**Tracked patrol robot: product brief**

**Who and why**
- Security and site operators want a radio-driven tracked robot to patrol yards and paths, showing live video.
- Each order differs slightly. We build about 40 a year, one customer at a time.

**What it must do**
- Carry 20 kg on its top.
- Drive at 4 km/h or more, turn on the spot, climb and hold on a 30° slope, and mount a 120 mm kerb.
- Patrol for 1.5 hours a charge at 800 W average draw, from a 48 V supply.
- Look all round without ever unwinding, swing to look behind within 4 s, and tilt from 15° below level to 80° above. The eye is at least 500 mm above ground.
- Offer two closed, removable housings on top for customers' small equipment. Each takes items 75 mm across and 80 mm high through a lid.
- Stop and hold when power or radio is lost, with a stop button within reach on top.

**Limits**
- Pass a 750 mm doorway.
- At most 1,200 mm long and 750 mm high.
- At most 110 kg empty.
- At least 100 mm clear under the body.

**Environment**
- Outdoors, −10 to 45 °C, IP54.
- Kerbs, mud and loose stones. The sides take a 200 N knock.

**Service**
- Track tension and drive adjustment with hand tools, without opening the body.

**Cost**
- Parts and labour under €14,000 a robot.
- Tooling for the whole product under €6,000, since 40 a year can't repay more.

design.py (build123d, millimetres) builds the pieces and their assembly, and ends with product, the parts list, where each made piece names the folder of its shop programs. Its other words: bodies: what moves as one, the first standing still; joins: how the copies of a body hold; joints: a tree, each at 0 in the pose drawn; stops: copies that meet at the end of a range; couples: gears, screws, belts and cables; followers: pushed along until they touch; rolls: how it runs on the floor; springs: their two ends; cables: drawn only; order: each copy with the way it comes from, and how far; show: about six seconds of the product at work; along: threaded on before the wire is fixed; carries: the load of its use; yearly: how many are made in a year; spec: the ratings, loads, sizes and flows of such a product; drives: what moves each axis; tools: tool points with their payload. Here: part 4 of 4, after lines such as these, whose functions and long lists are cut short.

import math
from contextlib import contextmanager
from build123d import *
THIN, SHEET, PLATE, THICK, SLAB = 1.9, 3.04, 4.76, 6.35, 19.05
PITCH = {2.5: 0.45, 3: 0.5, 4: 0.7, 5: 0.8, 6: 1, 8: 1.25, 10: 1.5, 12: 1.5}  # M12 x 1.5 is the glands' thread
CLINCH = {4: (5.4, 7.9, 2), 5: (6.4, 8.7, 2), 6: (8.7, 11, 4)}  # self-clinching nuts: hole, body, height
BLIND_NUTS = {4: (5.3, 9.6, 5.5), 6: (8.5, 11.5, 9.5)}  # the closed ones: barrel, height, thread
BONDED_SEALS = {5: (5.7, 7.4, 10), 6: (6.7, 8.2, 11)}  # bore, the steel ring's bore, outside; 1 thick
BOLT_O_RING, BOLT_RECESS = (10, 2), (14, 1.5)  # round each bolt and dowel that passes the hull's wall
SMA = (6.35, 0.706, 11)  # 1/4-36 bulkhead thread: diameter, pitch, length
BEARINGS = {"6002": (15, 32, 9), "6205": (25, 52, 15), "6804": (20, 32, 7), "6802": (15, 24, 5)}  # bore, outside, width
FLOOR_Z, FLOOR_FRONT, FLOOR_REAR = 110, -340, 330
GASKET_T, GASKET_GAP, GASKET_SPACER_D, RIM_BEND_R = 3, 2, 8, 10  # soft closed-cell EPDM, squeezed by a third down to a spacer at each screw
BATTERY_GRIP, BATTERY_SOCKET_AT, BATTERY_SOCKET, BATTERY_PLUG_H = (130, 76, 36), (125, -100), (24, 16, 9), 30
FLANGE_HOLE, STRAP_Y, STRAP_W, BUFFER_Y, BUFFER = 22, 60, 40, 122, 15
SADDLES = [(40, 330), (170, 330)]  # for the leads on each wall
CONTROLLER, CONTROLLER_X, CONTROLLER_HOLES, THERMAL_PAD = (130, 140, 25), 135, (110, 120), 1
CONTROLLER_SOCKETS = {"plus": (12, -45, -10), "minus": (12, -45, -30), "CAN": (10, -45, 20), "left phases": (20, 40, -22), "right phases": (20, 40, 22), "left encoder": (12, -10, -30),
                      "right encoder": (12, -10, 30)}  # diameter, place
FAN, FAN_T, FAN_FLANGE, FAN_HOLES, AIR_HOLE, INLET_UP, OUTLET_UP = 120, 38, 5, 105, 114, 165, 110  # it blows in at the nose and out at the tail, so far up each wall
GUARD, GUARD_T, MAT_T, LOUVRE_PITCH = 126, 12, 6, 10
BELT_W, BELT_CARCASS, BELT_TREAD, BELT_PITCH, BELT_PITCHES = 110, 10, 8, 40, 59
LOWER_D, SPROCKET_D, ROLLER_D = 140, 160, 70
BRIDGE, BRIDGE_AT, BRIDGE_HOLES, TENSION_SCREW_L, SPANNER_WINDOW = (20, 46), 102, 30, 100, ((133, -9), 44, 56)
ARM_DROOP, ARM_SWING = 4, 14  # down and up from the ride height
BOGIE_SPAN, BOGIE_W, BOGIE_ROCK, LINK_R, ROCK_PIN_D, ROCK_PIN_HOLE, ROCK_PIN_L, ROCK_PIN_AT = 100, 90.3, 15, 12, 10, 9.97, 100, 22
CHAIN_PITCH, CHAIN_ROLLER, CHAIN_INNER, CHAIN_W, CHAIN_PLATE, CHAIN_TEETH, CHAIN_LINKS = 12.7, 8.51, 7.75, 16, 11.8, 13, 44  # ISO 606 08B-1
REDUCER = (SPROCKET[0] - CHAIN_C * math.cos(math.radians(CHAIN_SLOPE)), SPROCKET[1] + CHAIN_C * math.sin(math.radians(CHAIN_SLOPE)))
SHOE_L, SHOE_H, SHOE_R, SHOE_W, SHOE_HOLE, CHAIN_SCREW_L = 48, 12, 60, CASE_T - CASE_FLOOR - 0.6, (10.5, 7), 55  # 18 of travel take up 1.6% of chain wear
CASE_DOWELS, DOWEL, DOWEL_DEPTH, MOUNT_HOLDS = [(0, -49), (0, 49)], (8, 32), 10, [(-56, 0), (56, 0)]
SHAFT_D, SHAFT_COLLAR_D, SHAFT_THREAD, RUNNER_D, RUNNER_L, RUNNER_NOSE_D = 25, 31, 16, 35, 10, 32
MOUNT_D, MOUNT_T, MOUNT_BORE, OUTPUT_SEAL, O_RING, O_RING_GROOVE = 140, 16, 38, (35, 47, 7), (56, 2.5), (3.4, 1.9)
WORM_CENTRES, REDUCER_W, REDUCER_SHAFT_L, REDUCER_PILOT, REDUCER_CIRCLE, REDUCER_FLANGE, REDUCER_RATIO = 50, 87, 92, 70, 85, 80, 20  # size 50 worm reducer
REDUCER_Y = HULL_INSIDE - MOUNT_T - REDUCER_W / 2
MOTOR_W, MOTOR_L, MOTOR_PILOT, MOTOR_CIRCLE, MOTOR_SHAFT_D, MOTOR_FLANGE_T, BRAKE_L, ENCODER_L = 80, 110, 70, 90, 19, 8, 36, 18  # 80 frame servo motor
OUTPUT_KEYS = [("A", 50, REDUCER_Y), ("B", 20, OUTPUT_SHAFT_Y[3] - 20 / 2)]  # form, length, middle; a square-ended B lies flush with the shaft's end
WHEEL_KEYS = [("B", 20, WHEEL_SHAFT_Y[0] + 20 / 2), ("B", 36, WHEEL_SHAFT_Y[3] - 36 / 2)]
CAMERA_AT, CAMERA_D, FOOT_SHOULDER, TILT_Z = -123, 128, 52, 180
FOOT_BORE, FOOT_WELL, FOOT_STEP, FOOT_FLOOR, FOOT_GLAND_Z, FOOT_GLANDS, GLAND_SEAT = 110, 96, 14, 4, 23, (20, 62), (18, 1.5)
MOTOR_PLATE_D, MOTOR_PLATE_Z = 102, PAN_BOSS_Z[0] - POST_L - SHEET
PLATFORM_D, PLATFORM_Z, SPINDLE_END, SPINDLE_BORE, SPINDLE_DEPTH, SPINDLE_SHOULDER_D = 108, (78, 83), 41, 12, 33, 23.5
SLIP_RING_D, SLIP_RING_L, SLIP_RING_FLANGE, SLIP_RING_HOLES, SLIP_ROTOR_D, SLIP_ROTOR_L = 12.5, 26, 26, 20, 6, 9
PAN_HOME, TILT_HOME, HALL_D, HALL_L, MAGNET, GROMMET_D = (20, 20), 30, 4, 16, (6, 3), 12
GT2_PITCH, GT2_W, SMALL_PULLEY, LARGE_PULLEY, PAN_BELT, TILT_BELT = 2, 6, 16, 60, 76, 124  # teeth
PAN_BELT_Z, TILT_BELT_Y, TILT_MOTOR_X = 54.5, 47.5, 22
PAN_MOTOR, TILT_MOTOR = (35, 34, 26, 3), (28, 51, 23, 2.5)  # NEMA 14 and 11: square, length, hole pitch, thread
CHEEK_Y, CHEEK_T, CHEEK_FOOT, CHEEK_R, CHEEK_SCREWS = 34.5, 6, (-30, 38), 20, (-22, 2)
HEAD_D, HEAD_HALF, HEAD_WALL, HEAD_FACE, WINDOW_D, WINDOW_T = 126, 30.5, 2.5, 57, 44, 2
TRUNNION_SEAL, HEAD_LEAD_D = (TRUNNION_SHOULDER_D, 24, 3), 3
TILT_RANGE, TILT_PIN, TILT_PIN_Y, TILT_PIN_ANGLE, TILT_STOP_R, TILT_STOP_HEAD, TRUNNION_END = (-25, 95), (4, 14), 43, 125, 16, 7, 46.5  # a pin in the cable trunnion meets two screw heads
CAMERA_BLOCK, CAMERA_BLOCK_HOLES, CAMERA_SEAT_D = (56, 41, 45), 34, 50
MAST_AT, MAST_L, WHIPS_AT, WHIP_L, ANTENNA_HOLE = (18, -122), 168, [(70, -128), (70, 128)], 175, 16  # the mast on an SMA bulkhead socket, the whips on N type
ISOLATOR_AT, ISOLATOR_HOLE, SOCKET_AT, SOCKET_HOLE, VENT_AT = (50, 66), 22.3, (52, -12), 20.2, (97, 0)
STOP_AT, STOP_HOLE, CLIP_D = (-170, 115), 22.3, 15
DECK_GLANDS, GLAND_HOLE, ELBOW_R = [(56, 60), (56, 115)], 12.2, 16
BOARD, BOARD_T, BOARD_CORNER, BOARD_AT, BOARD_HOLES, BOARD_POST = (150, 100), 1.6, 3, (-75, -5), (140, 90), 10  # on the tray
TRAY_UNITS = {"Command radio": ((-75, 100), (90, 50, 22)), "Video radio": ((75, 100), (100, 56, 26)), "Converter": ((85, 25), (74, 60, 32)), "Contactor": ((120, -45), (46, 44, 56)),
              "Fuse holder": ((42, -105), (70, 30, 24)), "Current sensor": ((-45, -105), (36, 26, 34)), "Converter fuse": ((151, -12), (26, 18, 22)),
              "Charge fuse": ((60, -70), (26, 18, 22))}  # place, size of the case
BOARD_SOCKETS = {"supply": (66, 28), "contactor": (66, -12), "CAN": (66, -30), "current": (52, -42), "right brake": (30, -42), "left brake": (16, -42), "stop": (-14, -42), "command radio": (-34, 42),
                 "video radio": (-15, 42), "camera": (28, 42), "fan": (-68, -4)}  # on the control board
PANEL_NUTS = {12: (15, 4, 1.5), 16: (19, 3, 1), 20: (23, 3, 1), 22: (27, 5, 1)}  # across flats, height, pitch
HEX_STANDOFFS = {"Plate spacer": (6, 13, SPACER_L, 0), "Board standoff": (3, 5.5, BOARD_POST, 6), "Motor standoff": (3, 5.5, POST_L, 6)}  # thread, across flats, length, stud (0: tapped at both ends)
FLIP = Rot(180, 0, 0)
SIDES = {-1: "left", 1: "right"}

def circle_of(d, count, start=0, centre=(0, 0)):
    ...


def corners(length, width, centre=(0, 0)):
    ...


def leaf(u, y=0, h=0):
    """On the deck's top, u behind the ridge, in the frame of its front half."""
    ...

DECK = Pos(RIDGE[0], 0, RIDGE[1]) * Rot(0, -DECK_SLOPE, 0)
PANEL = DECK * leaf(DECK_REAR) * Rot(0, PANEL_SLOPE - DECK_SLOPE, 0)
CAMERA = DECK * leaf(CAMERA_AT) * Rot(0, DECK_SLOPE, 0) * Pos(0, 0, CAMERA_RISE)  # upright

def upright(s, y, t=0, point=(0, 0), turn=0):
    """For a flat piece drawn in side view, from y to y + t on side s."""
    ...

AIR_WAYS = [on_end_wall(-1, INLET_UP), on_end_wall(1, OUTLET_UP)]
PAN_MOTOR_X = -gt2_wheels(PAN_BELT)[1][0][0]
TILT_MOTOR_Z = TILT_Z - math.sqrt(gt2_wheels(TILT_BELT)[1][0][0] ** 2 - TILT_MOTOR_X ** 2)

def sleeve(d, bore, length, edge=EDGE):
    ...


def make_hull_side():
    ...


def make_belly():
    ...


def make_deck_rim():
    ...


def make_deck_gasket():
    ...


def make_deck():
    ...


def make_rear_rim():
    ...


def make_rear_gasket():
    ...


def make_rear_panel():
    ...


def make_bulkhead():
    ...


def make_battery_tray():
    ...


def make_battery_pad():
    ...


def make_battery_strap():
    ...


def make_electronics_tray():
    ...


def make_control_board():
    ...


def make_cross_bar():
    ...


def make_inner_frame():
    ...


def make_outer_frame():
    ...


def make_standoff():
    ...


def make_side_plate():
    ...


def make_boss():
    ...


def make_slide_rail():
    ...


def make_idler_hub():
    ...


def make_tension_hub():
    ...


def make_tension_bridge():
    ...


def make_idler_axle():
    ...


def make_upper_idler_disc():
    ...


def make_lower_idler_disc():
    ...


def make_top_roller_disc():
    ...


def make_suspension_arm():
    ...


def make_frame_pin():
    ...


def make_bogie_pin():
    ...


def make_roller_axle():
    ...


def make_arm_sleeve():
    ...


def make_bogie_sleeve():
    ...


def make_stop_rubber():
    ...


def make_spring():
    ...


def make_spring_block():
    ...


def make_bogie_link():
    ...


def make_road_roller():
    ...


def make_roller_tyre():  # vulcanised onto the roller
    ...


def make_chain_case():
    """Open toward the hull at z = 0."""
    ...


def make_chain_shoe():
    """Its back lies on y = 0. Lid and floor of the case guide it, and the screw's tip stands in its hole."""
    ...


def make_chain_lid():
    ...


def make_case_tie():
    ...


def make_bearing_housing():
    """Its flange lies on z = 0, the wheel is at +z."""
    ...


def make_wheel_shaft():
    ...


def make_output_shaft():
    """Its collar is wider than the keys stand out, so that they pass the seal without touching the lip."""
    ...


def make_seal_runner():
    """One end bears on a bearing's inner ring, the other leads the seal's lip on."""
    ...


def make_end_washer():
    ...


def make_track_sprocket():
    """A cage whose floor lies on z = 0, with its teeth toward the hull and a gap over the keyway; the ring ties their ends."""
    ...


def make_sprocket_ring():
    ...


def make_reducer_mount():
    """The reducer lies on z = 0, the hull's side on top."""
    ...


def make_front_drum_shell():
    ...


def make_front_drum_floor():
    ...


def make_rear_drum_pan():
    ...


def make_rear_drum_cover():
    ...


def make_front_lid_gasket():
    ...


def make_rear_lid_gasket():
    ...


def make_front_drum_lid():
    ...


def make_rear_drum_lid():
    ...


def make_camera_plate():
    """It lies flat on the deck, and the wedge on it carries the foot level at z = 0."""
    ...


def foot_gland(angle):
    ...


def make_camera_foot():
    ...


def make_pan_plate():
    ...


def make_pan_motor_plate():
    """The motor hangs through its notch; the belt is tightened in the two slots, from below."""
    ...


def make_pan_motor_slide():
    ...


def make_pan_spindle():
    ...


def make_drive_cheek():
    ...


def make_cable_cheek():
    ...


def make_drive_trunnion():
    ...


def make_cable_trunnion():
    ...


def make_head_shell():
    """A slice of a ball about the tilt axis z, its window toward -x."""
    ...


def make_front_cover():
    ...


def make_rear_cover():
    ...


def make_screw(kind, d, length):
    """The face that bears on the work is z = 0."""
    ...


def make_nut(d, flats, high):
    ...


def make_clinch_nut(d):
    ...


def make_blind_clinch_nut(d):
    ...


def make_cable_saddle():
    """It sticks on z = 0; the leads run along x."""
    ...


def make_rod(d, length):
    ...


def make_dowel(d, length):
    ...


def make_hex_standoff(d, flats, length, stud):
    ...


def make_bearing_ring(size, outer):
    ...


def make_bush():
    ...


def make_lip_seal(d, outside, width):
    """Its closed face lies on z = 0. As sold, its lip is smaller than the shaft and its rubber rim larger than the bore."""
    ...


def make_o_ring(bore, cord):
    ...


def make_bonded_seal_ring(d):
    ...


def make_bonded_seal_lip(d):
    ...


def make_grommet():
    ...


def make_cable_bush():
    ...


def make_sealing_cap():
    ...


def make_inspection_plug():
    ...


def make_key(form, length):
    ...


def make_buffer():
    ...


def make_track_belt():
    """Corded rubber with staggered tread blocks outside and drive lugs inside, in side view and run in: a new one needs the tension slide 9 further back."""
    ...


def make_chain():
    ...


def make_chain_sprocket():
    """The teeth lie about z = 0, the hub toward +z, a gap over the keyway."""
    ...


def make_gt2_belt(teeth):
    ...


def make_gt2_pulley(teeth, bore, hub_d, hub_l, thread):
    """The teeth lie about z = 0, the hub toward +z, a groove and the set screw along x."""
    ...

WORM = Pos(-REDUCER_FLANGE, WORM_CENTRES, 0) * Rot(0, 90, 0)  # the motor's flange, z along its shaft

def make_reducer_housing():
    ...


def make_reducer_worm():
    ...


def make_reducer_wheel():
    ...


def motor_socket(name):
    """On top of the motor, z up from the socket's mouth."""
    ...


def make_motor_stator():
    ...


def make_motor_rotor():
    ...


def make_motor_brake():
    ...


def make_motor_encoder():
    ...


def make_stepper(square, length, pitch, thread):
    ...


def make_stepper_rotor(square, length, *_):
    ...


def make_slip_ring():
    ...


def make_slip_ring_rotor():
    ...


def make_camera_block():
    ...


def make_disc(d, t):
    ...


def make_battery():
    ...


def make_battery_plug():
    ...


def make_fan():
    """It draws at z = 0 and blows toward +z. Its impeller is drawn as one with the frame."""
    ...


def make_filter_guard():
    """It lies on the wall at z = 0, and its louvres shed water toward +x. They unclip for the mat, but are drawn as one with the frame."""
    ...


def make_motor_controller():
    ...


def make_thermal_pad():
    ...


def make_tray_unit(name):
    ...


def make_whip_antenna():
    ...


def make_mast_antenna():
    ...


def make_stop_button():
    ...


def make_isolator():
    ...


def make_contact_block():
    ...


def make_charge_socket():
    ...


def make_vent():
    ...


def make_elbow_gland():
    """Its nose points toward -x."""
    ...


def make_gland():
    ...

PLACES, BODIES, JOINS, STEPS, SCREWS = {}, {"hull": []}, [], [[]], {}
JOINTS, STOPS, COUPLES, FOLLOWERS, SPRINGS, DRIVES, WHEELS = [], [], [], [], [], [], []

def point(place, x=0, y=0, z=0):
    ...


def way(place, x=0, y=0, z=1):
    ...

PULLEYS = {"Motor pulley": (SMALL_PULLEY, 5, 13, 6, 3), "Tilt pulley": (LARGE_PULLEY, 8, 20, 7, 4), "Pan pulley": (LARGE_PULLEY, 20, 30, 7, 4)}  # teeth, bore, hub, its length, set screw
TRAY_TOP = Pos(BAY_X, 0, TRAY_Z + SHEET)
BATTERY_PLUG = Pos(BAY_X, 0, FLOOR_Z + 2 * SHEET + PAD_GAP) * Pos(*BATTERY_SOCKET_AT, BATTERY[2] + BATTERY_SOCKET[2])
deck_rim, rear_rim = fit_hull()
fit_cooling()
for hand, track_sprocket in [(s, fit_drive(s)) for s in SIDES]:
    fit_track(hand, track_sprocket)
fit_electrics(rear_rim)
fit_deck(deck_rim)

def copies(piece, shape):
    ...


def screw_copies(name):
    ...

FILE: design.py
# ---- Harness
# 48 V, 40 A (60 A peak): battery plug > 60 A fuse beside it > current sensor > isolator > contactor > motor controller, in 6 mm2 silicone wire along the left wall.
# Charging, 10 A: socket > 15 A fuse beside the battery plug > the battery's own protection board, in 2.5 mm2.
# 12 V, 10 A: 6 mm2 from the contactor's input > 7.5 A fuse > 1 mm2 > converter > control board (J1), which feeds both radios, the camera, the fan and, through the stop button, the contactor's coil and both brakes.
# 5 V, 0.5 A and 3.3 V, 0.3 A: regulators on the control board, for its logic and the sensors.
# Track motors, 20 A rated, 38 A peak: one 60 A channel of the motor controller each, by a 4 x 2.5 mm2 cable; encoder, Hall sensors and thermistor by a screened cable each; commands by CAN (J2).
# Brakes, 1 A each: switches Q2 and Q3 (J4, J5). Contactor coil, 0.3 A: switch Q1 (J3). Stop button: two opening contacts in series with the feed of all three, read by the processor (J6).
# Radio loss: relay K1 on the control board lies in series with those contacts. Timer T1, apart from the processor, drops it 0.5 s after the last pulse; the processor gives one pulse for each valid radio command, through a capacitor, so that a stuck output can't hold it.
# Fan, 0.8 A: switch Q4 (J12), on from 35 C at the motors or their controller.
# Current sensor: analogue input (J7). Command radio: serial port (J8). Video radio: 12 V (J9); it powers the camera block and takes its video by the second deck lead and the slip ring.
# Pan and tilt motors, 1 A and 0.67 A a phase: drivers A1 and A2; they and both home sensors go by the first deck lead (J10), those of tilt through the slip ring.
# Zoom, focus and exposure: the processor's second serial port (J10, pins 13 and 14), by the first deck lead, the slip ring and the head's lead to the camera block.
# Plugs on the board, each of which fits its own socket only: supply JST VH 2; CAN XH 3, command radio XH 4, camera XH 14, both brakes XH 2 with one pin-out; contactor XA 2, video radio XA 3;
# fan PH 2, current sensor PH 3; stop loop Micro-Fit 2.
# The leads to the camera and the stop button lie in loops, so that the deck lifts 200 before they are unplugged at the board and the video radio.

CABLES = []


def lead(d, colour, *points):
    """Through points and places on the hull, or (body, either); a place gives the way by its z, which at both ends points out of the terminal."""
    stations = [p if isinstance(p, tuple) and isinstance(p[0], str) else ("hull", p) for p in points]
    at = [p.position if isinstance(p, Location) else Vector(p) for _, p in stations]
    through = []
    for k, (body, p) in enumerate(stations):
        heading = Vector(way(p)) * (-1 if k == len(at) - 1 else 1) if isinstance(p, Location) else ((at[k] - at[k - 1]).normalized() + (at[k + 1] - at[k]).normalized()).normalized()
        through.append([body, [round(v, 2) for v in at[k]], [round(v, 4) for v in heading]])
    CABLES.append({"d": d, "finish": f"{colour} plastic", "through": through})


def terminal(name, end, across=0):
    (x, y), (length, _, high) = TRAY_UNITS[name]
    return TRAY_TOP * Pos(x + end * length / 4, y + across, high + 6)


def socket(name):
    return TRAY_TOP * Pos(*BOARD_AT, BOARD_POST + BOARD_T) * Pos(*BOARD_SOCKETS[name])


def over(place, high, x=0, y=0):
    return tuple(place.position + Vector(x, y, high))


def behind_panel(at, depth, y=0):
    return PANEL * Pos(at[0], at[1] + y, -depth) * FLIP


def wire_up():
    pack = lambda x, y: BATTERY_PLUG * Pos(x, y, BATTERY_PLUG_H)
    drive = lambda name: Pos(CONTROLLER_X, 0, FLOOR_Z + SHEET + THERMAL_PAD + CONTROLLER[2] + 8) * Pos(*CONTROLLER_SOCKETS[name][1:])
    fuse_in, fuse_out, shunt_in, shunt_out = (terminal(name, end) for name in ("Fuse holder", "Current sensor") for end in (1, -1))
    switch_in, switch_out = terminal("Contactor", 1), terminal("Contactor", -1)
    saddles = lambda y, rearward=1, z=0: [Pos(x, y, high + z) * Rot(0, 90 * rearward, 0) for x, high in SADDLES[::rearward]]
    lead(5, "red", pack(-7, -4), over(fuse_in, 26, 30), fuse_in)
    lead(5, "red", fuse_out, over(shunt_in, 24, 28), shunt_in)
    lead(5, "red", shunt_out, over(shunt_out, 34, 22, -24), (-60, -146, 338), *saddles(-149), (222, -95, 326), (232, 10, 310), (268, 56, 290), behind_panel(ISOLATOR_AT, 47, -9))
    lead(5, "red", behind_panel(ISOLATOR_AT, 47, 9), (258, 72, 293), (222, 15, 320), (214, -92, 334), *saddles(-143, -1), (-8, -104, 356), over(switch_in, 36, 8, -16), switch_in)
    lead(5, "red", switch_out, over(switch_out, 28, 14, 16), (10, -14, 346), (66, -8, 304), (90, -10, 235), drive("plus"))
    lead(5, "black", pack(7, -4), (-18, -100, 314), (22, -78, 312), (62, -36, 290), (86, -30, 235), drive("minus"))
    charge_in, charge_out = terminal("Charge fuse", -1), terminal("Charge fuse", 1)
    lead(3.5, "red", charge_out, over(charge_out, 18, 24, -12), pack(-7, 4))
    for colour, z, points in (("red", 2.5, [(-20, -122, 344), over(charge_in, 36, 20, -14), charge_in]), ("black", -2.5, [(-14, -116, 326), pack(7, 4)])):
        lead(3.5, colour, behind_panel(SOCKET_AT, 14, 2 * z), (296, -12 + 2 * z, 312 + z), (250, -100, 320 + z), *saddles(-137, -1, z), *points)
    lead(5, "red", terminal("Contactor", 1, 2), over(switch_in, 16, 14, 16), terminal("Converter fuse", 1))
    lead(2.5, "red", terminal("Converter fuse", -1), over(terminal("Converter", 1), 18, 22, -18), terminal("Converter", 1, -2))
    lead(2.5, "black", drive("minus") * Pos(0, 4, 0), (82, -20, 235), (50, 15, 306), over(terminal("Converter", 1), 18, 20), terminal("Converter", 1, 2))
    lead(5, "grey", terminal("Converter", -1), over(terminal("Converter", -1), 28, -38), socket("supply"))
    lead(3, "grey", socket("contactor"), over(socket("contactor"), 22, 24, -8), (-110, -42, 296), TRAY_TOP * Pos(*TRAY_UNITS["Contactor"][0], 30) * Rot(0, -90, 0) * Pos(0, 0, TRAY_UNITS["Contactor"][1][0] / 2))
    lead(3, "grey", socket("current"), over(socket("current"), 18, -10, -14), TRAY_TOP * Pos(*TRAY_UNITS["Current sensor"][0], 20) * Rot(-90, 0, 0) * Pos(0, 0, TRAY_UNITS["Current sensor"][1][1] / 2))
    lead(4, "grey", socket("CAN"), over(socket("CAN"), 40, 30), (-40, -12, 335), (62, 10, 314), (90, 20, 235), drive("CAN"))
    lead(4, "grey", socket("command radio"), over(socket("command radio"), 38, 0, 26), terminal("Command radio", -1))
    lead(4, "grey", socket("video radio"), over(socket("video radio"), 44, 30, 14), over(terminal("Video radio", -1), 20, -20, -10), terminal("Video radio", -1, -2))
    lead(5, "yellow", socket("stop"), over(socket("stop"), 40, -26, -6), (-345, -50, 330), (-368, 25, 330), (-330, 105, 324), (-230, 114, 322), DECK * leaf(*STOP_AT, -47) * FLIP)
    for colour, k in (("red", -1.25), ("black", 1.25)):
        pin = socket("fan") * Pos(0, k, 0)
        lead(2, colour, pin, over(pin, 26, -18, -14), (-362, -72 + k, 296), AIR_WAYS[0] * Pos(k, FAN / 2, FAN_FLANGE / 2 - SHEET - FAN_T) * Rot(-90, 0, 0))
    for s in SIDES:
        motor = upright(s, REDUCER_Y, 0, REDUCER) * WORM
        phases, encoder = motor * motor_socket("phases"), motor * motor_socket("encoder")
        lead(9, "orange", drive(f"{SIDES[s]} phases"), (170, s * 14, 290), over(phases, 48, 16, -s * 42), phases)
        lead(5, "green", drive(f"{SIDES[s]} encoder"), (118, s * 42, 270), over(encoder, 28, 14, -s * 48), encoder)
        brake = socket(f"{SIDES[s]} brake")
        lead(4, "grey", brake, over(brake, 52, 30), (-110, -78 if s < 0 else -60, 368), (10, s * 70, 345), motor * motor_socket("brake"))
    for at, radio, y in ((WHIPS_AT[0], terminal("Command radio", 1, -2), 136), (WHIPS_AT[1], terminal("Command radio", 1, 2), 146), (MAST_AT, terminal("Video radio", 1, 2), 141)):
        end = behind_panel(at, SMA[2] if at == MAST_AT else 14)
        lead(4, "black", radio, over(radio, 22, 22, 16), *saddles(y), *([(230, 70, y + 196)] if at[1] < 0 else []), over(end, -24, -40, 10 * (at[1] < 0)), end)
    inside = lambda x, y, z: tuple((CAMERA * Pos(x, y, z)).position)
    rise = lambda x, y, z: CAMERA * Pos(x, y, z)
    plug = CAMERA * Pos(PAN_MOTOR_X, PAN_MOTOR[0] / 2, 19) * Rot(-90, 0, 0)
    ring = CAMERA * Pos(0, 0, MOTOR_PLATE_Z - SLIP_RING_L + 4)
    ends = [(socket("camera"), [(-245, 10, 340), (-325, 8, 342), (-325, 68, 344), (-120, 62, 348)], [inside(8, 34, 21), inside(-20, 38, 19), plug]),
            (terminal("Video radio", 1, -2), [(-95, 84, 340), (-200, 44, 358), (-200, -14, 366), (-110, 0, 376), (-10, 100, 362)], [ring * Rot(0, 0, FOOT_GLANDS[1]) * Rot(0, 90, 0) * Pos(0, 0, SLIP_RING_D / 2)])]
    for (start, under, within), at, angle in zip(ends, DECK_GLANDS, FOOT_GLANDS):
        gland, entry = DECK * leaf(*at), CAMERA * foot_gland(angle)
        nose = gland * Pos(-ELBOW_R, 0, 2 + ELBOW_R) * Rot(0, -90, 0)
        lead(6, "black", start, *under, gland * Pos(0, 0, -10), gland * Pos(0, 0, 2), nose, nose * Pos(0, 0, 15), entry * Pos(0, 0, 24) * FLIP, entry * Pos(0, 0, -10) * FLIP, *within)
    lead(2, "grey", plug * Pos(6, 0, 0), inside(-18, 27, 19), ring * Rot(0, 0, 120) * Rot(0, 90, 0) * Pos(0, 0, SLIP_RING_D / 2))
    lead(2, "grey", plug * Pos(0, -8, 0), inside(-15, 32, 27), inside(14, 24, 28), rise(*PAN_HOME, MOTOR_PLATE_Z + 2), rise(*PAN_HOME, PLATFORM_Z[0] - 1 - HALL_L) * FLIP)
    bore = lambda x, y: [("pan", rise(x, y, MOTOR_PLATE_Z + SLIP_ROTOR_L)), ("pan", rise(x, y, PLATFORM_Z[1]))]
    through_cheek = lambda x: ("pan", rise(x, CHEEK_Y + 1, TILT_MOTOR_Z + 4) * Rot(-80, 0, 0))
    lead(2, "grey", *bore(1, -1.4), ("pan", rise(TILT_MOTOR_X - TILT_MOTOR[0] / 2, -2, TILT_MOTOR_Z) * Rot(0, -90, 0)))
    lead(1.5, "grey", *bore(1.2, 1.2), through_cheek(2), ("pan", inside(1, 45, 120)), ("pan", rise(0, 45, TILT_Z - TILT_HOME - HALL_D / 2) * FLIP))
    lead(HEAD_LEAD_D, "black", *bore(-1.4, 0), through_cheek(-3), ("pan", inside(-10, 47, 125)), ("pan", inside(-12, 56, 166)), ("pan", rise(0, TRUNNION_END + 1, TILT_Z) * Rot(90, 0, 0)),
         ("tilt", rise(0, CAMERA_BLOCK[1] / 2, TILT_Z) * Rot(-90, 0, 0)))


wire_up()

# ---- The product

SHEET_ALLOY, BAR_ALLOY, STAINLESS = "aluminium 5052-H32", "aluminium 6061-T6", "stainless steel 303"
BLACK, GREEN, BRIGHT = "#101114 paint", "#26372a paint", "aluminium"
MADE = {(SHEET_ALLOY, BLACK): "Belly, Hull side, Battery tray, Bulkhead, Deck rim, Rear rim, Deck",
        (SHEET_ALLOY, "#c9cbc8 paint"): "Rear panel",
        (BAR_ALLOY, "#d6bf8a paint"): "Side plate",
        (SHEET_ALLOY, GREEN): "Front drum shell, Front drum floor, Rear drum pan, Rear drum cover",
        (SHEET_ALLOY, BRIGHT): "Battery strap, Electronics tray, Chain lid, Pan motor plate, Pan motor slide",
        (BAR_ALLOY, BLACK): "Cross bar, Boss, Front drum lid, Camera foot, Camera plate",
        (BAR_ALLOY, GREEN): "Rear drum lid",
        (BAR_ALLOY, BRIGHT): "Standoff, Reducer mount, Chain case, Case tie, Bearing housing, Track sprocket, Sprocket ring, Inner frame, Outer frame, Tension hub, Idler hub, Tension bridge, Arm sleeve, "
                             "Suspension arm, Bogie sleeve, Bogie link, Road roller, Spring block, Upper idler disc, Lower idler disc, Top roller disc, "
                             "Drive trunnion, Cable trunnion, Drive cheek, Cable cheek, Pan spindle, Pan plate",
        ("steel C45", "blackened steel"): "Output shaft, Wheel shaft",
        (STAINLESS, "stainless steel"): "Seal runner, Idler axle, Roller axle",
        ("alloy steel 42CrMo4", "nickel"): "Frame pin, Bogie pin",
        ("stainless steel 304", "stainless steel"): "End washer",
        ("spring steel", "zinc steel"): "Spring",
        ("acetal (POM)", "white plastic"): "Slide rail, Chain shoe",
        ("rubber CR", "black rubber"): "Stop rubber, Roller tyre",
        ("foam", "black rubber"): "Deck gasket, Rear gasket, Front lid gasket, Rear lid gasket, Battery pad",
        ("PA12", BLACK): "Head shell, Front cover, Rear cover",
        ("FR4", "green plastic"): "Control board"}


def thread(d, place, depth, male=False, pitch=None):
    """From a place, against its z."""
    return {"male": male, "d": d, "pitch": pitch or PITCH[d], "from": point(place), "to": point(place, z=-depth)}


def bought(name, finish, grams, material=None, threads=()):
    return {"bought": name, "finish": finish, "grams": grams, **({"material": material} if material else {}), **({"threads": list(threads)} if threads else {})}


def bought_pieces():
    standards = {"Cap": "ISO4762", "Button": "ISO7380", "Countersunk": "ISO10642", "Set": "ISO4026"}
    pieces = {name: {"bought": f"TAPPING {d}x{length}" if kind == "Tapping" else f"{standards[kind]} M{d}x{length}", "finish": "stainless steel"} for name, (kind, d, length) in SCREWS.items()}
    pieces.update({name: {"bought": standard, "finish": "stainless steel"} for name, standard in (("Tension screw", f"ISO4017 M10x{TENSION_SCREW_L}"), ("Tension nut", "ISO4035 M10"), ("Lock nut M4", "ISO10511 M4"),
                                                                     ("Chain screw", f"ISO4026 M10x{CHAIN_SCREW_L}"), ("Dowel pin 8x32", "ISO2338 8x32"), ("Dowel pin 4x14", "ISO2338 4x14"),
                                                                     ("Stud M4", "STUD M4x16"), *[(f"Clinch nut M{d}", f"CLINCH M{d}") for d in CLINCH])})
    pieces.update({"Home magnet": {"bought": "MAGNET 6x3"}, "O-ring": {"bought": "ORING 56x2.5"}, "Bolt O-ring": {"bought": "ORING 10x2"}})
    for d, (bore, _, outside) in BONDED_SEALS.items():
        label = f"bonded seal M{d}, {bore} x {outside} x 1, stainless and nitrile"
        pieces[f"Bonded seal M{d} ring"], pieces[f"Bonded seal M{d} lip"] = bought(label, "stainless steel", 0.3, "stainless steel 304"), bought(label, "black rubber", 0.02, "rubber NBR")
    for size, play, grams in (("6002", " C3", 30), ("6205", " C3", 128), ("6804", "", 18), ("6802", "", 7)):
        for ring, share in (("outer", 0.7), ("inner", 0.3)):
            pieces[f"Bearing {size} {ring} ring"] = bought(f"ball bearing {size}-2RS{play}", "steel", round(share * grams, 1), "bearing steel 100Cr6")
    for d, (flats, high, pitch) in PANEL_NUTS.items():
        pieces[f"Panel nut M{d}"] = bought(f"panel lock nut M{d}x{pitch}", "nickel", round(0.0085 * high * (0.87 * flats ** 2 - 0.79 * d ** 2), 1), "brass", [thread(d, Pos(0, 0, high), high, pitch=pitch)])
    for name, (d, flats, length, stud) in HEX_STANDOFFS.items():
        kind, foot = ("male-female", thread(d, Pos(), stud, True)) if stud else ("female-female", thread(d, FLIP, 2 * d))
        pieces[name] = bought(f"hexagon standoff M{d}x{length}, {kind}", BRIGHT, round(0.0023 * flats ** 2 * length, 1), "aluminium", [foot, thread(d, Pos(0, 0, length), 2 * d)])
    for name, (teeth, bore, hub_d, hub_l, d) in PULLEYS.items():
        pieces[name] = bought(f"GT2 pulley, {teeth} teeth, bore {bore}", BRIGHT, 5 if teeth == SMALL_PULLEY else 28, "aluminium",
                              [thread(d, Pos(hub_d / 2, 0, 4.5 + hub_l / 2) * Rot(0, 90, 0), (hub_d - bore) / 2)])
    for name, label, (square, _, pitch, d), grams in (("Pan motor", "stepper motor NEMA 14, 12 V 1 A, 0.18 N m", PAN_MOTOR, 170), ("Tilt motor", "stepper motor NEMA 11, 12 V 0.67 A, 0.12 N m", TILT_MOTOR, 190)):
        pieces[name] = bought(label, "blackened steel", 0.8 * grams, "steel", [thread(d, Pos(*p), 4 if square > 30 else 2.5) for p in corners(pitch, pitch)])
        pieces[name + " rotor"] = bought(label, "steel", 0.2 * grams, "steel")
    for form, length, _ in OUTPUT_KEYS + WHEEL_KEYS:
        pieces[f"Key 8x7x{length}"] = bought(f"parallel key DIN 6885 {form} 8x7x{length}", "steel", round(0.41 * length), "steel C45")
    reducer, motor = f"worm reducer size {WORM_CENTRES}, {REDUCER_RATIO}:1, hollow output {SHAFT_D}", "brushless servo motor 48 V 750 W 3000 rpm, with 12 V 4 N m brake, hand release and 1024-line encoder"
    stop, isolator, slip_ring = "emergency stop button 22 mm, latching, two opening contacts, 24 V 6 A", "battery isolator 22 mm, 60 V 63 A", "capsule slip ring, 18 ways, 2 A"
    shank = lambda d, length: [thread(d, Pos(), length, True, PANEL_NUTS[d][2])]
    return pieces | {
        "Flanged bush": bought("flanged plain bush 12x14x9, PTFE-lined", "bronze", 3, "sintered bronze"),
        "Shim ring 15x21x1": bought("shim ring DIN 988 15x21x1", "steel", 1.3, "steel"),
        "Shim ring 20x23x1": bought("shim ring 20x23x1", "steel", 0.8, "steel"),
        "Output seal": bought("radial shaft seal 35x47x7 NBR", "black rubber", 10, "rubber NBR"),
        "Trunnion seal": bought("sealing ring G 18x24x3 NBR, one lip, no spring", "black rubber", 1, "rubber NBR"),
        "Wheel seal": bought("radial shaft seal 35x52x7 NBR", "black rubber", 14, "rubber NBR"),
        "Large washer": bought("large washer ISO7093 M6, 18 x 1.6", "stainless steel", 2.8, "stainless steel 304"),
        "Rocking stop pin": bought(f"hardened dowel pin {ROCK_PIN_D} m6 x {ROCK_PIN_L}, martensitic stainless, ISO 8734", "stainless steel", 61, "stainless steel 420"),
        "Gasket spacer": bought(f"spacer ring 5.3 x {GASKET_SPACER_D} x {GASKET_GAP}", BRIGHT, 0.15, "aluminium"),
        **{f"Blind clinch nut M{d}": bought(f"self-clinching blind nut M{d}, closed end", "stainless steel", grams, "stainless steel 304", [thread(d, Pos(0, 0, -0.9) * FLIP, BLIND_NUTS[d][2])])
           for d, grams in ((4, 1.7), (6, 3.9))},
        "Cable saddle": bought("self-adhesive wire saddle 22 x 12", "white plastic", 1.7, "PA6"),
        "SMA nut": bought("SMA nut 1/4-36", "nickel", 0.4, "brass", [thread(SMA[0], Pos(0, 0, 2), 2, pitch=SMA[1])]),
        "Grommet": bought("push-in grommet for a 12 mm hole, 12 x 8, 3 mm panel", "black rubber", 0.8, "rubber EPDM"),
        "Cable bush": bought("single-cable sealing plug 7 for a 3 mm lead", "black rubber", 0.4, "silicone"),
        "Sealing cap": bought("end cap 35x7 NBR", "black rubber", 8, "rubber NBR"),
        "Inspection plug": bought("blind grommet 20 for 3 mm sheet", "black rubber", 2, "rubber EPDM"),
        "Rubber buffer": bought("rubber buffer mount 15 x 15 M4, two studs 10 mm", "black rubber", 7, "rubber NR", [thread(4, Pos(), 10, True), thread(4, Pos(0, 0, BUFFER + 10), 10, True)]),
        "Track belt": bought(f"corded rubber track belt {BELT_W} x {BELT_PITCH} x {BELT_PITCHES}", "#2b2c30 rubber", 4900, "rubber NR"),
        "Chain": bought(f"roller chain ISO 606 08B-1, {CHAIN_LINKS} links", "blackened steel", 390, "steel"),
        "Chain sprocket": bought(f"chain sprocket 08B-1, {CHAIN_TEETH} teeth, bore {SHAFT_D} with keyway", "blackened steel", 190, "steel C45"),
        "Pan belt": bought(f"toothed belt GT2 {PAN_BELT * GT2_PITCH} x {GT2_W}", "black rubber", 1.5, "rubber CR"),
        "Tilt belt": bought(f"toothed belt GT2 {TILT_BELT * GT2_PITCH} x {GT2_W}", "black rubber", 2.5, "rubber CR"),
        "Reducer housing": bought(reducer, "#3b6ea5 paint", 2200, "aluminium A380", [thread(6, WORM * Pos(*p) * FLIP, 12) for p in circle_of(MOTOR_CIRCLE, 4, 45)]
                                  + [thread(8, Pos(*p) * turn * Pos(0, 0, REDUCER_W / 2), 11) for p in circle_of(REDUCER_CIRCLE, 4, 45) for turn in (Pos(), FLIP)]),
        "Reducer worm": bought(reducer, "steel", 500, "steel"),
        "Reducer wheel": bought(reducer, "bronze", 800, "phosphor bronze"),
        "Drive motor stator": bought(motor, "black paint", 1900, "aluminium"),
        "Drive motor rotor": bought(motor, "steel", 800, "steel"),
        "Drive motor brake": bought(motor, "black paint", 650, "steel"),
        "Drive motor encoder": bought(motor, "black plastic", 120, "PA6"),
        "Motor controller": bought("two-channel brushless motor controller 48 V 2 x 60 A, CAN", BRIGHT, 450, "aluminium"),
        "Thermal pad": bought("thermal pad 130x140x1", "grey rubber", 45, "silicone"),
        "Battery": bought("lithium-ion battery 48 V 30 Ah with protection board, thermistor and carrying handle", "#20406e plastic", 10500, "ABS"),
        "Battery plug": bought("keyed battery plug 60 V, two 60 A and two 15 A contacts", "grey plastic", 30, "PA6"),
        "Fan": bought(f"axial fan {FAN}x{FAN}x{FAN_T}, 12 V 9 W, 185 m3/h, die-cast frame with tapped flanges", "black paint", 380, "aluminium A380",
                      [thread(4, Pos(*p, FAN_FLANGE), FAN_FLANGE) for p in corners(FAN_HOLES, FAN_HOLES)]),
        "Filter guard": bought(f"louvred filter guard for {FAN} mm fans, with a clip-on front, IP54", "black plastic", 75, "PA6"),
        "Filter mat": bought(f"filter mat G3, {FAN} x {MAT_T}", "grey plastic", 4, "felt"),
        "Command radio": bought("command radio 2.4 GHz, 12 V 3 W", BRIGHT, 120, "aluminium"),
        "Video radio": bought("video radio 5.8 GHz, 12 V 8 W", BRIGHT, 180, "aluminium"),
        "Converter": bought("DC converter 48 V to 12 V 10 A, fused", BRIGHT, 280, "aluminium"),
        "Contactor": bought("contactor 48 V 100 A, 12 V coil, with precharge", "black plastic", 190, "PA6"),
        "Fuse holder": bought("fuse holder with MIDI fuse 58 V 60 A", "black plastic", 55, "PA6"),
        "Converter fuse": bought("fuse holder with blade fuse 58 V 7.5 A", "black plastic", 15, "PA6"),
        "Charge fuse": bought("fuse holder with blade fuse 58 V 15 A", "black plastic", 15, "PA6"),
        "Current sensor": bought("Hall current sensor 100 A, 5 V", "blue plastic", 45, "PA6"),
        "Mast antenna": bought("mushroom antenna 5.8 GHz on a flexible stem, with SMA bulkhead socket", "black plastic", 35, "ABS", [thread(SMA[0], Pos(), SMA[2], True, SMA[1])]),
        "Whip antenna": bought("whip antenna 2.4 GHz on N bulkhead socket", "black plastic", 80, "ABS", shank(ANTENNA_HOLE, 14)),
        "Charge socket": bought("charge socket 20 mm, 60 V 15 A, with cap", "nickel", 35, "zinc", shank(20, 14)),
        "Vent": bought("membrane vent M12x1.5", "black plastic", 3, "PA6", shank(12, 10)),
        "Cable gland": bought("cable gland M12x1.5, 3 to 6.5", "black plastic", 5, "PA6", shank(12, 8)),
        "Elbow gland": bought("elbow cable gland M12x1.5, 3 to 6.5", "black plastic", 7, "PA6", shank(12, 8)),
        "Isolator": bought(isolator, "black plastic", 40, "PA6", shank(22, 13)),
        "Isolator contacts": bought(isolator, "black plastic", 80, "PA6"),
        "Stop button": bought(stop, "red plastic", 35, "PA6", shank(22, 13)),
        "Stop button contacts": bought(stop, "black plastic", 30, "PA6"),
        "Window": bought(f"coated glass window {WINDOW_D}x{WINDOW_T}", "clear", 7.5, "glass"),
        "Home sensor": bought("Hall switch 4x16, 5 V", "nickel", 2, "brass"),
        "Camera block": bought("zoom camera block 1080p, 12 V 3 W, serial control", "black plastic", 125, "ABS", [thread(3, Pos(*p, CAMERA_BLOCK[1] / 2), 5) for p in circle_of(CAMERA_BLOCK_HOLES, 2)]),
        "Slip ring": bought(slip_ring, "black plastic", 8, "PA6"),
        "Slip ring rotor": bought(slip_ring, "black plastic", 2, "PA6")}


PIECES = {name: {"folder": name.lower().replace(" ", "_"), "material": material, "finish": finish} for (material, finish), names in MADE.items() for name in names.split(", ")} | bought_pieces()
PIECES["Tension bridge"]["threads"] = [thread(10, Pos(0, 0, BRIDGE[0] / 2), BRIDGE[0])]
ARMS = [name for name in BODIES if name.endswith(" arm")]


def travel(mm):
    """The road rollers run on the belt's lower run."""
    return {"roll": mm, **{name: round(math.degrees(2 * mm / ROLLER_D)) for name in BODIES if name[:-2].endswith("roller")}}


if __name__ == "__main__":
    assembly = Compound(children=[
        *copies("Belly", make_belly()),  # Belly
        *copies("Hull side", make_hull_side()),  # Hull side
        *copies("Battery tray", make_battery_tray()),  # Battery tray
        *copies("Bulkhead", make_bulkhead()),  # Bulkhead
        *copies("Cross bar", make_cross_bar()),  # Cross bar
        *copies("Deck rim", make_deck_rim()),  # Deck rim
        *copies("Rear rim", make_rear_rim()),  # Rear rim
        *copies("Standoff", make_standoff()),  # Standoff
        *copies("Reducer mount", make_reducer_mount()),  # Reducer mount
        *copies("Output shaft", make_output_shaft()),  # Output shaft
        *copies("End washer", make_end_washer()),  # End washer
        *copies("Chain case", make_chain_case()),  # Chain case
        *copies("Bearing housing", make_bearing_housing()),  # Bearing housing
        *copies("Wheel shaft", make_wheel_shaft()),  # Wheel shaft
        *copies("Seal runner", make_seal_runner()),  # Seal runner
        *copies("Chain lid", make_chain_lid()),  # Chain lid
        *copies("Chain shoe", make_chain_shoe()),  # Chain shoe
        *copies("Case tie", make_case_tie()),  # Case tie
        *copies("Track sprocket", make_track_sprocket()),  # Track sprocket
        *copies("Sprocket ring", make_sprocket_ring()),  # Sprocket ring
        *copies("Inner frame", make_inner_frame()),  # Inner frame
        *copies("Tension hub", make_tension_hub()),  # Tension hub
        *copies("Idler axle", make_idler_axle()),  # Idler axle
        *copies("Idler hub", make_idler_hub()),  # Idler hub
        *copies("Tension bridge", make_tension_bridge()),  # Tension bridge
        *copies("Frame pin", make_frame_pin()),  # Frame pin
        *copies("Stop rubber", make_stop_rubber()),  # Stop rubber
        *copies("Arm sleeve", make_arm_sleeve()),  # Arm sleeve
        *copies("Suspension arm", make_suspension_arm()),  # Suspension arm
        *copies("Bogie pin", make_bogie_pin()),  # Bogie pin
        *copies("Bogie sleeve", make_bogie_sleeve()),  # Bogie sleeve
        *copies("Bogie link", make_bogie_link()),  # Bogie link
        *copies("Road roller", make_road_roller()),  # Road roller
        *copies("Roller tyre", make_roller_tyre()),  # Roller tyre
        *copies("Roller axle", make_roller_axle()),  # Roller axle
        *copies("Spring", make_spring()),  # Spring
        *copies("Spring block", make_spring_block()),  # Spring block
        *copies("Outer frame", make_outer_frame()),  # Outer frame
        *copies("Upper idler disc", make_upper_idler_disc()),  # Upper idler disc
        *copies("Lower idler disc", make_lower_idler_disc()),  # Lower idler disc
        *copies("Top roller disc", make_top_roller_disc()),  # Top roller disc
        *copies("Slide rail", make_slide_rail()),  # Slide rail
        *copies("Side plate", make_side_plate()),  # Side plate
        *copies("Boss", make_boss()),  # Boss
        *copies("Battery pad", make_battery_pad()),  # Battery pad
        *copies("Battery strap", make_battery_strap()),  # Battery strap
        *copies("Electronics tray", make_electronics_tray()),  # Electronics tray
        *copies("Control board", make_control_board()),  # Control board
        *copies("Rear gasket", make_rear_gasket()),  # Rear gasket
        *copies("Rear panel", make_rear_panel()),  # Rear panel
        *copies("Deck gasket", make_deck_gasket()),  # Deck gasket
        *copies("Deck", make_deck()),  # Deck
        *copies("Front drum shell", make_front_drum_shell()),  # Front drum shell
        *copies("Front drum floor", make_front_drum_floor()),  # Front drum floor
        *copies("Front drum lid", make_front_drum_lid()),  # Front drum lid
        *copies("Rear drum pan", make_rear_drum_pan()),  # Rear drum pan
        *copies("Rear drum cover", make_rear_drum_cover()),  # Rear drum cover
        *copies("Rear drum lid", make_rear_drum_lid()),  # Rear drum lid
        *copies("Front lid gasket", make_front_lid_gasket()),  # Front lid gasket
        *copies("Rear lid gasket", make_rear_lid_gasket()),  # Rear lid gasket
        *copies("Head shell", make_head_shell()),  # Head shell
        *copies("Drive trunnion", make_drive_trunnion()),  # Drive trunnion
        *copies("Cable trunnion", make_cable_trunnion()),  # Cable trunnion
        *copies("Drive cheek", make_drive_cheek()),  # Drive cheek
        *copies("Cable cheek", make_cable_cheek()),  # Cable cheek
        *copies("Pan spindle", make_pan_spindle()),  # Pan spindle
        *copies("Pan plate", make_pan_plate()),  # Pan plate
        *copies("Pan motor plate", make_pan_motor_plate()),  # Pan motor plate
        *copies("Pan motor slide", make_pan_motor_slide()),  # Pan motor slide
        *copies("Camera foot", make_camera_foot()),  # Camera foot
        *copies("Front cover", make_front_cover()),  # Front cover
        *copies("Rear cover", make_rear_cover()),  # Rear cover
        *copies("Camera plate", make_camera_plate()),  # Camera plate
        *copies("Stud M4", make_rod(4, 16)),  # Stud M4
        *copies("Clinch nut M5", make_clinch_nut(5)),  # Clinch nut M5
        *copies("Clinch nut M4", make_clinch_nut(4)),  # Clinch nut M4
        *copies("Thermal pad", make_thermal_pad()),  # Thermal pad
        *copies("Motor controller", make_motor_controller()),  # Motor controller
        *copies("Lock nut M4", make_nut(4, 7, 5)),  # Lock nut M4
        *copies("Bolt O-ring", make_o_ring(*BOLT_O_RING)),  # Bolt O-ring
        *copies("Reducer housing", make_reducer_housing()),  # Reducer housing
        *copies("Reducer worm", make_reducer_worm()),  # Reducer worm
        *copies("Reducer wheel", make_reducer_wheel()),  # Reducer wheel
        *copies("Output seal", make_lip_seal(*OUTPUT_SEAL)),  # Output seal
        *copies("O-ring", make_o_ring(*O_RING)),  # O-ring
        *copies("Dowel pin 8x32", make_dowel(*DOWEL)),  # Dowel pin 8x32
        *copies("Key 8x7x50", make_key("A", 50)),  # Key 8x7x50
        *copies("Key 8x7x20", make_key("B", 20)),  # Key 8x7x20
        *copies("Drive motor stator", make_motor_stator()),  # Drive motor stator
        *copies("Drive motor rotor", make_motor_rotor()),  # Drive motor rotor
        *copies("Drive motor brake", make_motor_brake()),  # Drive motor brake
        *copies("Drive motor encoder", make_motor_encoder()),  # Drive motor encoder
        *copies("Bearing 6205 outer ring", make_bearing_ring("6205", True)),  # Bearing 6205 outer ring
        *copies("Bearing 6205 inner ring", make_bearing_ring("6205", False)),  # Bearing 6205 inner ring
        *copies("Wheel seal", make_lip_seal(RUNNER_D, BEARINGS["6205"][1], 7)),  # Wheel seal
        *copies("Key 8x7x36", make_key("B", 36)),  # Key 8x7x36
        *copies("Chain sprocket", make_chain_sprocket()),  # Chain sprocket
        *copies("Chain", make_chain()),  # Chain
        *copies("Chain screw", make_screw("Set", 10, CHAIN_SCREW_L)),  # Chain screw
        *copies("Inspection plug", make_inspection_plug()),  # Inspection plug
        *copies("Sealing cap", make_sealing_cap()),  # Sealing cap
        *copies("Bearing 6002 outer ring", make_bearing_ring("6002", True)),  # Bearing 6002 outer ring
        *copies("Bearing 6002 inner ring", make_bearing_ring("6002", False)),  # Bearing 6002 inner ring
        *copies("Tension screw", make_screw("Tension", 10, TENSION_SCREW_L)),  # Tension screw
        *copies("Tension nut", make_nut(10, 16, 5)),  # Tension nut
        *copies("Flanged bush", make_bush()),  # Flanged bush
        *copies("Rocking stop pin", make_rod(ROCK_PIN_D, ROCK_PIN_L)),  # Rocking stop pin
        *copies("Shim ring 15x21x1", sleeve(21, 15, 1, 0)),  # Shim ring 15x21x1
        *copies("Clinch nut M6", make_clinch_nut(6)),  # Clinch nut M6
        *copies("Plate spacer", make_hex_standoff(*HEX_STANDOFFS["Plate spacer"])),  # Plate spacer
        *copies("Track belt", make_track_belt()),  # Track belt

        *copies("Large washer", sleeve(18, 6.4, 1.6, 0)),  # Large washer
        *copies("Battery", make_battery()),  # Battery
        *copies("Battery plug", make_battery_plug()),  # Battery plug
        *copies("Fan", make_fan()),  # Fan
        *copies("Filter guard", make_filter_guard()),  # Filter guard
        *copies("Filter mat", make_disc(FAN, MAT_T)),  # Filter mat
        *copies("Rubber buffer", make_buffer()),  # Rubber buffer
        *copies("Board standoff", make_hex_standoff(*HEX_STANDOFFS["Board standoff"])),  # Board standoff
        *copies("Command radio", make_tray_unit("Command radio")),  # Command radio
        *copies("Video radio", make_tray_unit("Video radio")),  # Video radio
        *copies("Converter", make_tray_unit("Converter")),  # Converter
        *copies("Contactor", make_tray_unit("Contactor")),  # Contactor
        *copies("Fuse holder", make_tray_unit("Fuse holder")),  # Fuse holder
        *copies("Converter fuse", make_tray_unit("Converter fuse")),  # Converter fuse
        *copies("Charge fuse", make_tray_unit("Charge fuse")),  # Charge fuse
        *copies("Current sensor", make_tray_unit("Current sensor")),  # Current sensor
        *copies("Cable saddle", make_cable_saddle()),  # Cable saddle
        *copies("Gasket spacer", sleeve(GASKET_SPACER_D, 5.3, GASKET_GAP, 0)),  # Gasket spacer
        *copies("Mast antenna", make_mast_antenna()),  # Mast antenna
        *copies("SMA nut", make_nut(SMA[0], 8, 2)),  # SMA nut
        *copies("Whip antenna", make_whip_antenna()),  # Whip antenna
        *copies("Panel nut M16", make_nut(16, *PANEL_NUTS[16][:2])),  # Panel nut M16
        *copies("Charge socket", make_charge_socket()),  # Charge socket
        *copies("Panel nut M20", make_nut(20, *PANEL_NUTS[20][:2])),  # Panel nut M20
        *copies("Vent", make_vent()),  # Vent
        *copies("Panel nut M12", make_nut(12, *PANEL_NUTS[12][:2])),  # Panel nut M12
        *copies("Isolator", make_isolator()),  # Isolator
        *copies("Panel nut M22", make_nut(22, *PANEL_NUTS[22][:2])),  # Panel nut M22
        *copies("Isolator contacts", make_contact_block()),  # Isolator contacts
        *copies("Bonded seal M5 ring", make_bonded_seal_ring(5)),  # Bonded seal M5 ring
        *copies("Bonded seal M5 lip", make_bonded_seal_lip(5)),  # Bonded seal M5 lip
        *copies("Blind clinch nut M4", make_blind_clinch_nut(4)),  # Blind clinch nut M4
        *copies("Blind clinch nut M6", make_blind_clinch_nut(6)),  # Blind clinch nut M6
        *copies("Stop button", make_stop_button()),  # Stop button
        *copies("Stop button contacts", make_contact_block()),  # Stop button contacts
        *copies("Elbow gland", make_elbow_gland()),  # Elbow gland
        *copies("Bonded seal M6 ring", make_bonded_seal_ring(6)),  # Bonded seal M6 ring
        *copies("Bonded seal M6 lip", make_bonded_seal_lip(6)),  # Bonded seal M6 lip
        *copies("Window", make_disc(WINDOW_D, WINDOW_T)),  # Window
        *copies("Camera block", make_camera_block()),  # Camera block
        *copies("Home magnet", make_disc(*MAGNET)),  # Home magnet
        *copies("Cable bush", make_cable_bush()),  # Cable bush
        *copies("Trunnion seal", make_lip_seal(*TRUNNION_SEAL)),  # Trunnion seal
        *copies("Dowel pin 4x14", make_dowel(*TILT_PIN)),  # Dowel pin 4x14
        *copies("Bearing 6802 outer ring", make_bearing_ring("6802", True)),  # Bearing 6802 outer ring
        *copies("Bearing 6802 inner ring", make_bearing_ring("6802", False)),  # Bearing 6802 inner ring
        *copies("Tilt motor", make_stepper(*TILT_MOTOR)),  # Tilt motor
        *copies("Tilt motor rotor", make_stepper_rotor(*TILT_MOTOR)),  # Tilt motor rotor
        *copies("Motor pulley", make_gt2_pulley(*PULLEYS["Motor pulley"])),  # Motor pulley
        *copies("Home sensor", make_disc(HALL_D, HALL_L)),  # Home sensor
        *copies("Tilt pulley", make_gt2_pulley(*PULLEYS["Tilt pulley"])),  # Tilt pulley
        *copies("Tilt belt", make_gt2_belt(TILT_BELT)),  # Tilt belt
        *copies("Bearing 6804 outer ring", make_bearing_ring("6804", True)),  # Bearing 6804 outer ring
        *copies("Bearing 6804 inner ring", make_bearing_ring("6804", False)),  # Bearing 6804 inner ring
        *copies("Shim ring 20x23x1", sleeve(23, 20, 1, 0)),  # Shim ring 20x23x1
        *copies("Pan pulley", make_gt2_pulley(*PULLEYS["Pan pulley"])),  # Pan pulley
        *copies("Motor standoff", make_hex_standoff(*HEX_STANDOFFS["Motor standoff"])),  # Motor standoff
        *copies("Pan belt", make_gt2_belt(PAN_BELT)),  # Pan belt
        *copies("Grommet", make_grommet()),  # Grommet
        *copies("Pan motor", make_stepper(*PAN_MOTOR)),  # Pan motor
        *copies("Pan motor rotor", make_stepper_rotor(*PAN_MOTOR)),  # Pan motor rotor
        *copies("Slip ring", make_slip_ring()),  # Slip ring
        *copies("Slip ring rotor", make_slip_ring_rotor()),  # Slip ring rotor
        *copies("Cable gland", make_gland()),  # Cable gland
        *screw_copies("Button screw M3x6"),  # Button screw M3x6
        *screw_copies("Button screw M3x8"),  # Button screw M3x8
        *screw_copies("Button screw M3x10"),  # Button screw M3x10
        *screw_copies("Button screw M4x8 with thread lock"),  # Button screw M4x8 with thread lock
        *screw_copies("Button screw M4x10 with thread lock"),  # Button screw M4x10 with thread lock
        *screw_copies("Button screw M4x16 with thread lock"),  # Button screw M4x16 with thread lock
        *screw_copies("Button screw M5x12 with thread lock"),  # Button screw M5x12 with thread lock
        *screw_copies("Button screw M5x14 with thread lock"),  # Button screw M5x14 with thread lock
        *screw_copies("Button screw M5x16 with thread lock"),  # Button screw M5x16 with thread lock
        *screw_copies("Button screw M6x12 with thread lock"),  # Button screw M6x12 with thread lock
        *screw_copies("Button screw M6x14 with thread lock"),  # Button screw M6x14 with thread lock
        *screw_copies("Button screw M6x16 with thread lock"),  # Button screw M6x16 with thread lock
        *screw_copies("Button screw M6x20 with thread lock"),  # Button screw M6x20 with thread lock
        *screw_copies("Button screw M6x30 with thread lock"),  # Button screw M6x30 with thread lock
        *screw_copies("Button screw M8x16 with thread lock"),  # Button screw M8x16 with thread lock
        *screw_copies("Button screw M10x25 with thread lock"),  # Button screw M10x25 with thread lock
        *screw_copies("Cap screw M2.5x4"),  # Cap screw M2.5x4
        *screw_copies("Cap screw M2.5x8"),  # Cap screw M2.5x8
        *screw_copies("Cap screw M3x10"),  # Cap screw M3x10
        *screw_copies("Cap screw M3x12"),  # Cap screw M3x12
        *screw_copies("Cap screw M4x6 with thread lock"),  # Cap screw M4x6 with thread lock
        *screw_copies("Cap screw M4x12 with thread lock"),  # Cap screw M4x12 with thread lock
        *screw_copies("Cap screw M4x16 with thread lock"),  # Cap screw M4x16 with thread lock
        *screw_copies("Cap screw M5x10 with thread lock"),  # Cap screw M5x10 with thread lock
        *screw_copies("Cap screw M6x16 with thread lock"),  # Cap screw M6x16 with thread lock
        *screw_copies("Cap screw M6x20 with thread lock"),  # Cap screw M6x20 with thread lock
        *screw_copies("Cap screw M8x16 with thread lock"),  # Cap screw M8x16 with thread lock
        *screw_copies("Cap screw M8x20 with thread lock"),  # Cap screw M8x20 with thread lock
        *screw_copies("Cap screw M8x40 with thread lock"),  # Cap screw M8x40 with thread lock
        *screw_copies("Cap screw M8x60 with thread lock"),  # Cap screw M8x60 with thread lock
        *screw_copies("Countersunk screw M6x14 with thread lock"),  # Countersunk screw M6x14 with thread lock
        *screw_copies("Set screw M3x3"),  # Set screw M3x3
        *screw_copies("Set screw M4x4 with thread lock"),  # Set screw M4x4 with thread lock
        *screw_copies("Set screw M10x10 with thread lock"),  # Set screw M10x10 with thread lock
        *screw_copies("Tapping screw 2.9x9.5"),  # Tapping screw 2.9x9.5
    ])

product = {
    "name": "Tracked patrol robot",
    "yearly": 40,
    "pieces": PIECES,
    "bodies": BODIES,
    "joins": JOINS,
    "joints": JOINTS,
    "stops": STOPS,
    "couples": COUPLES,
    "followers": FOLLOWERS,
    "springs": SPRINGS,
    "drives": DRIVES,
    "rolls": {"along": [-1, 0, 0], "wheels": WHEELS},
    "tools": [{"on": "Deck-1", "at": point(DECK), "payload_kg": 20}],
    "carries": [{"on": ["Deck-1"], "newtons": 200}],
    "cables": CABLES,
    "order": STEPS[0],
    "show": [{"move": {**travel(400), "pan": -70}, "seconds": 2},
             {"move": {"tilt": 60, **{arm: ARM_SWING / 2 for arm in ARMS}}, "seconds": 1},
             {"move": {"pan": 130, "tilt": -15, **{arm: 0 for arm in ARMS}}, "seconds": 1.5},
             {"move": {**travel(0), "pan": 0, "tilt": 0}, "seconds": 2}],
    "spec": {"grams": 90000, "size": [1075, 682, 676], "volts": 48, "watts": 800, "run_hours": 1.5, "ip": 54, "use": "vehicle, outdoor", "celsius": [-10, 45],
             "loads": [{"joint": "left sprocket", "newton_metres": 60}, {"on": "Road roller-1", "newtons": 950, "way": [0, 0, 1]}, {"on": "Side plate-1", "newtons": 200, "way": [0, 1, 0]}]},
}
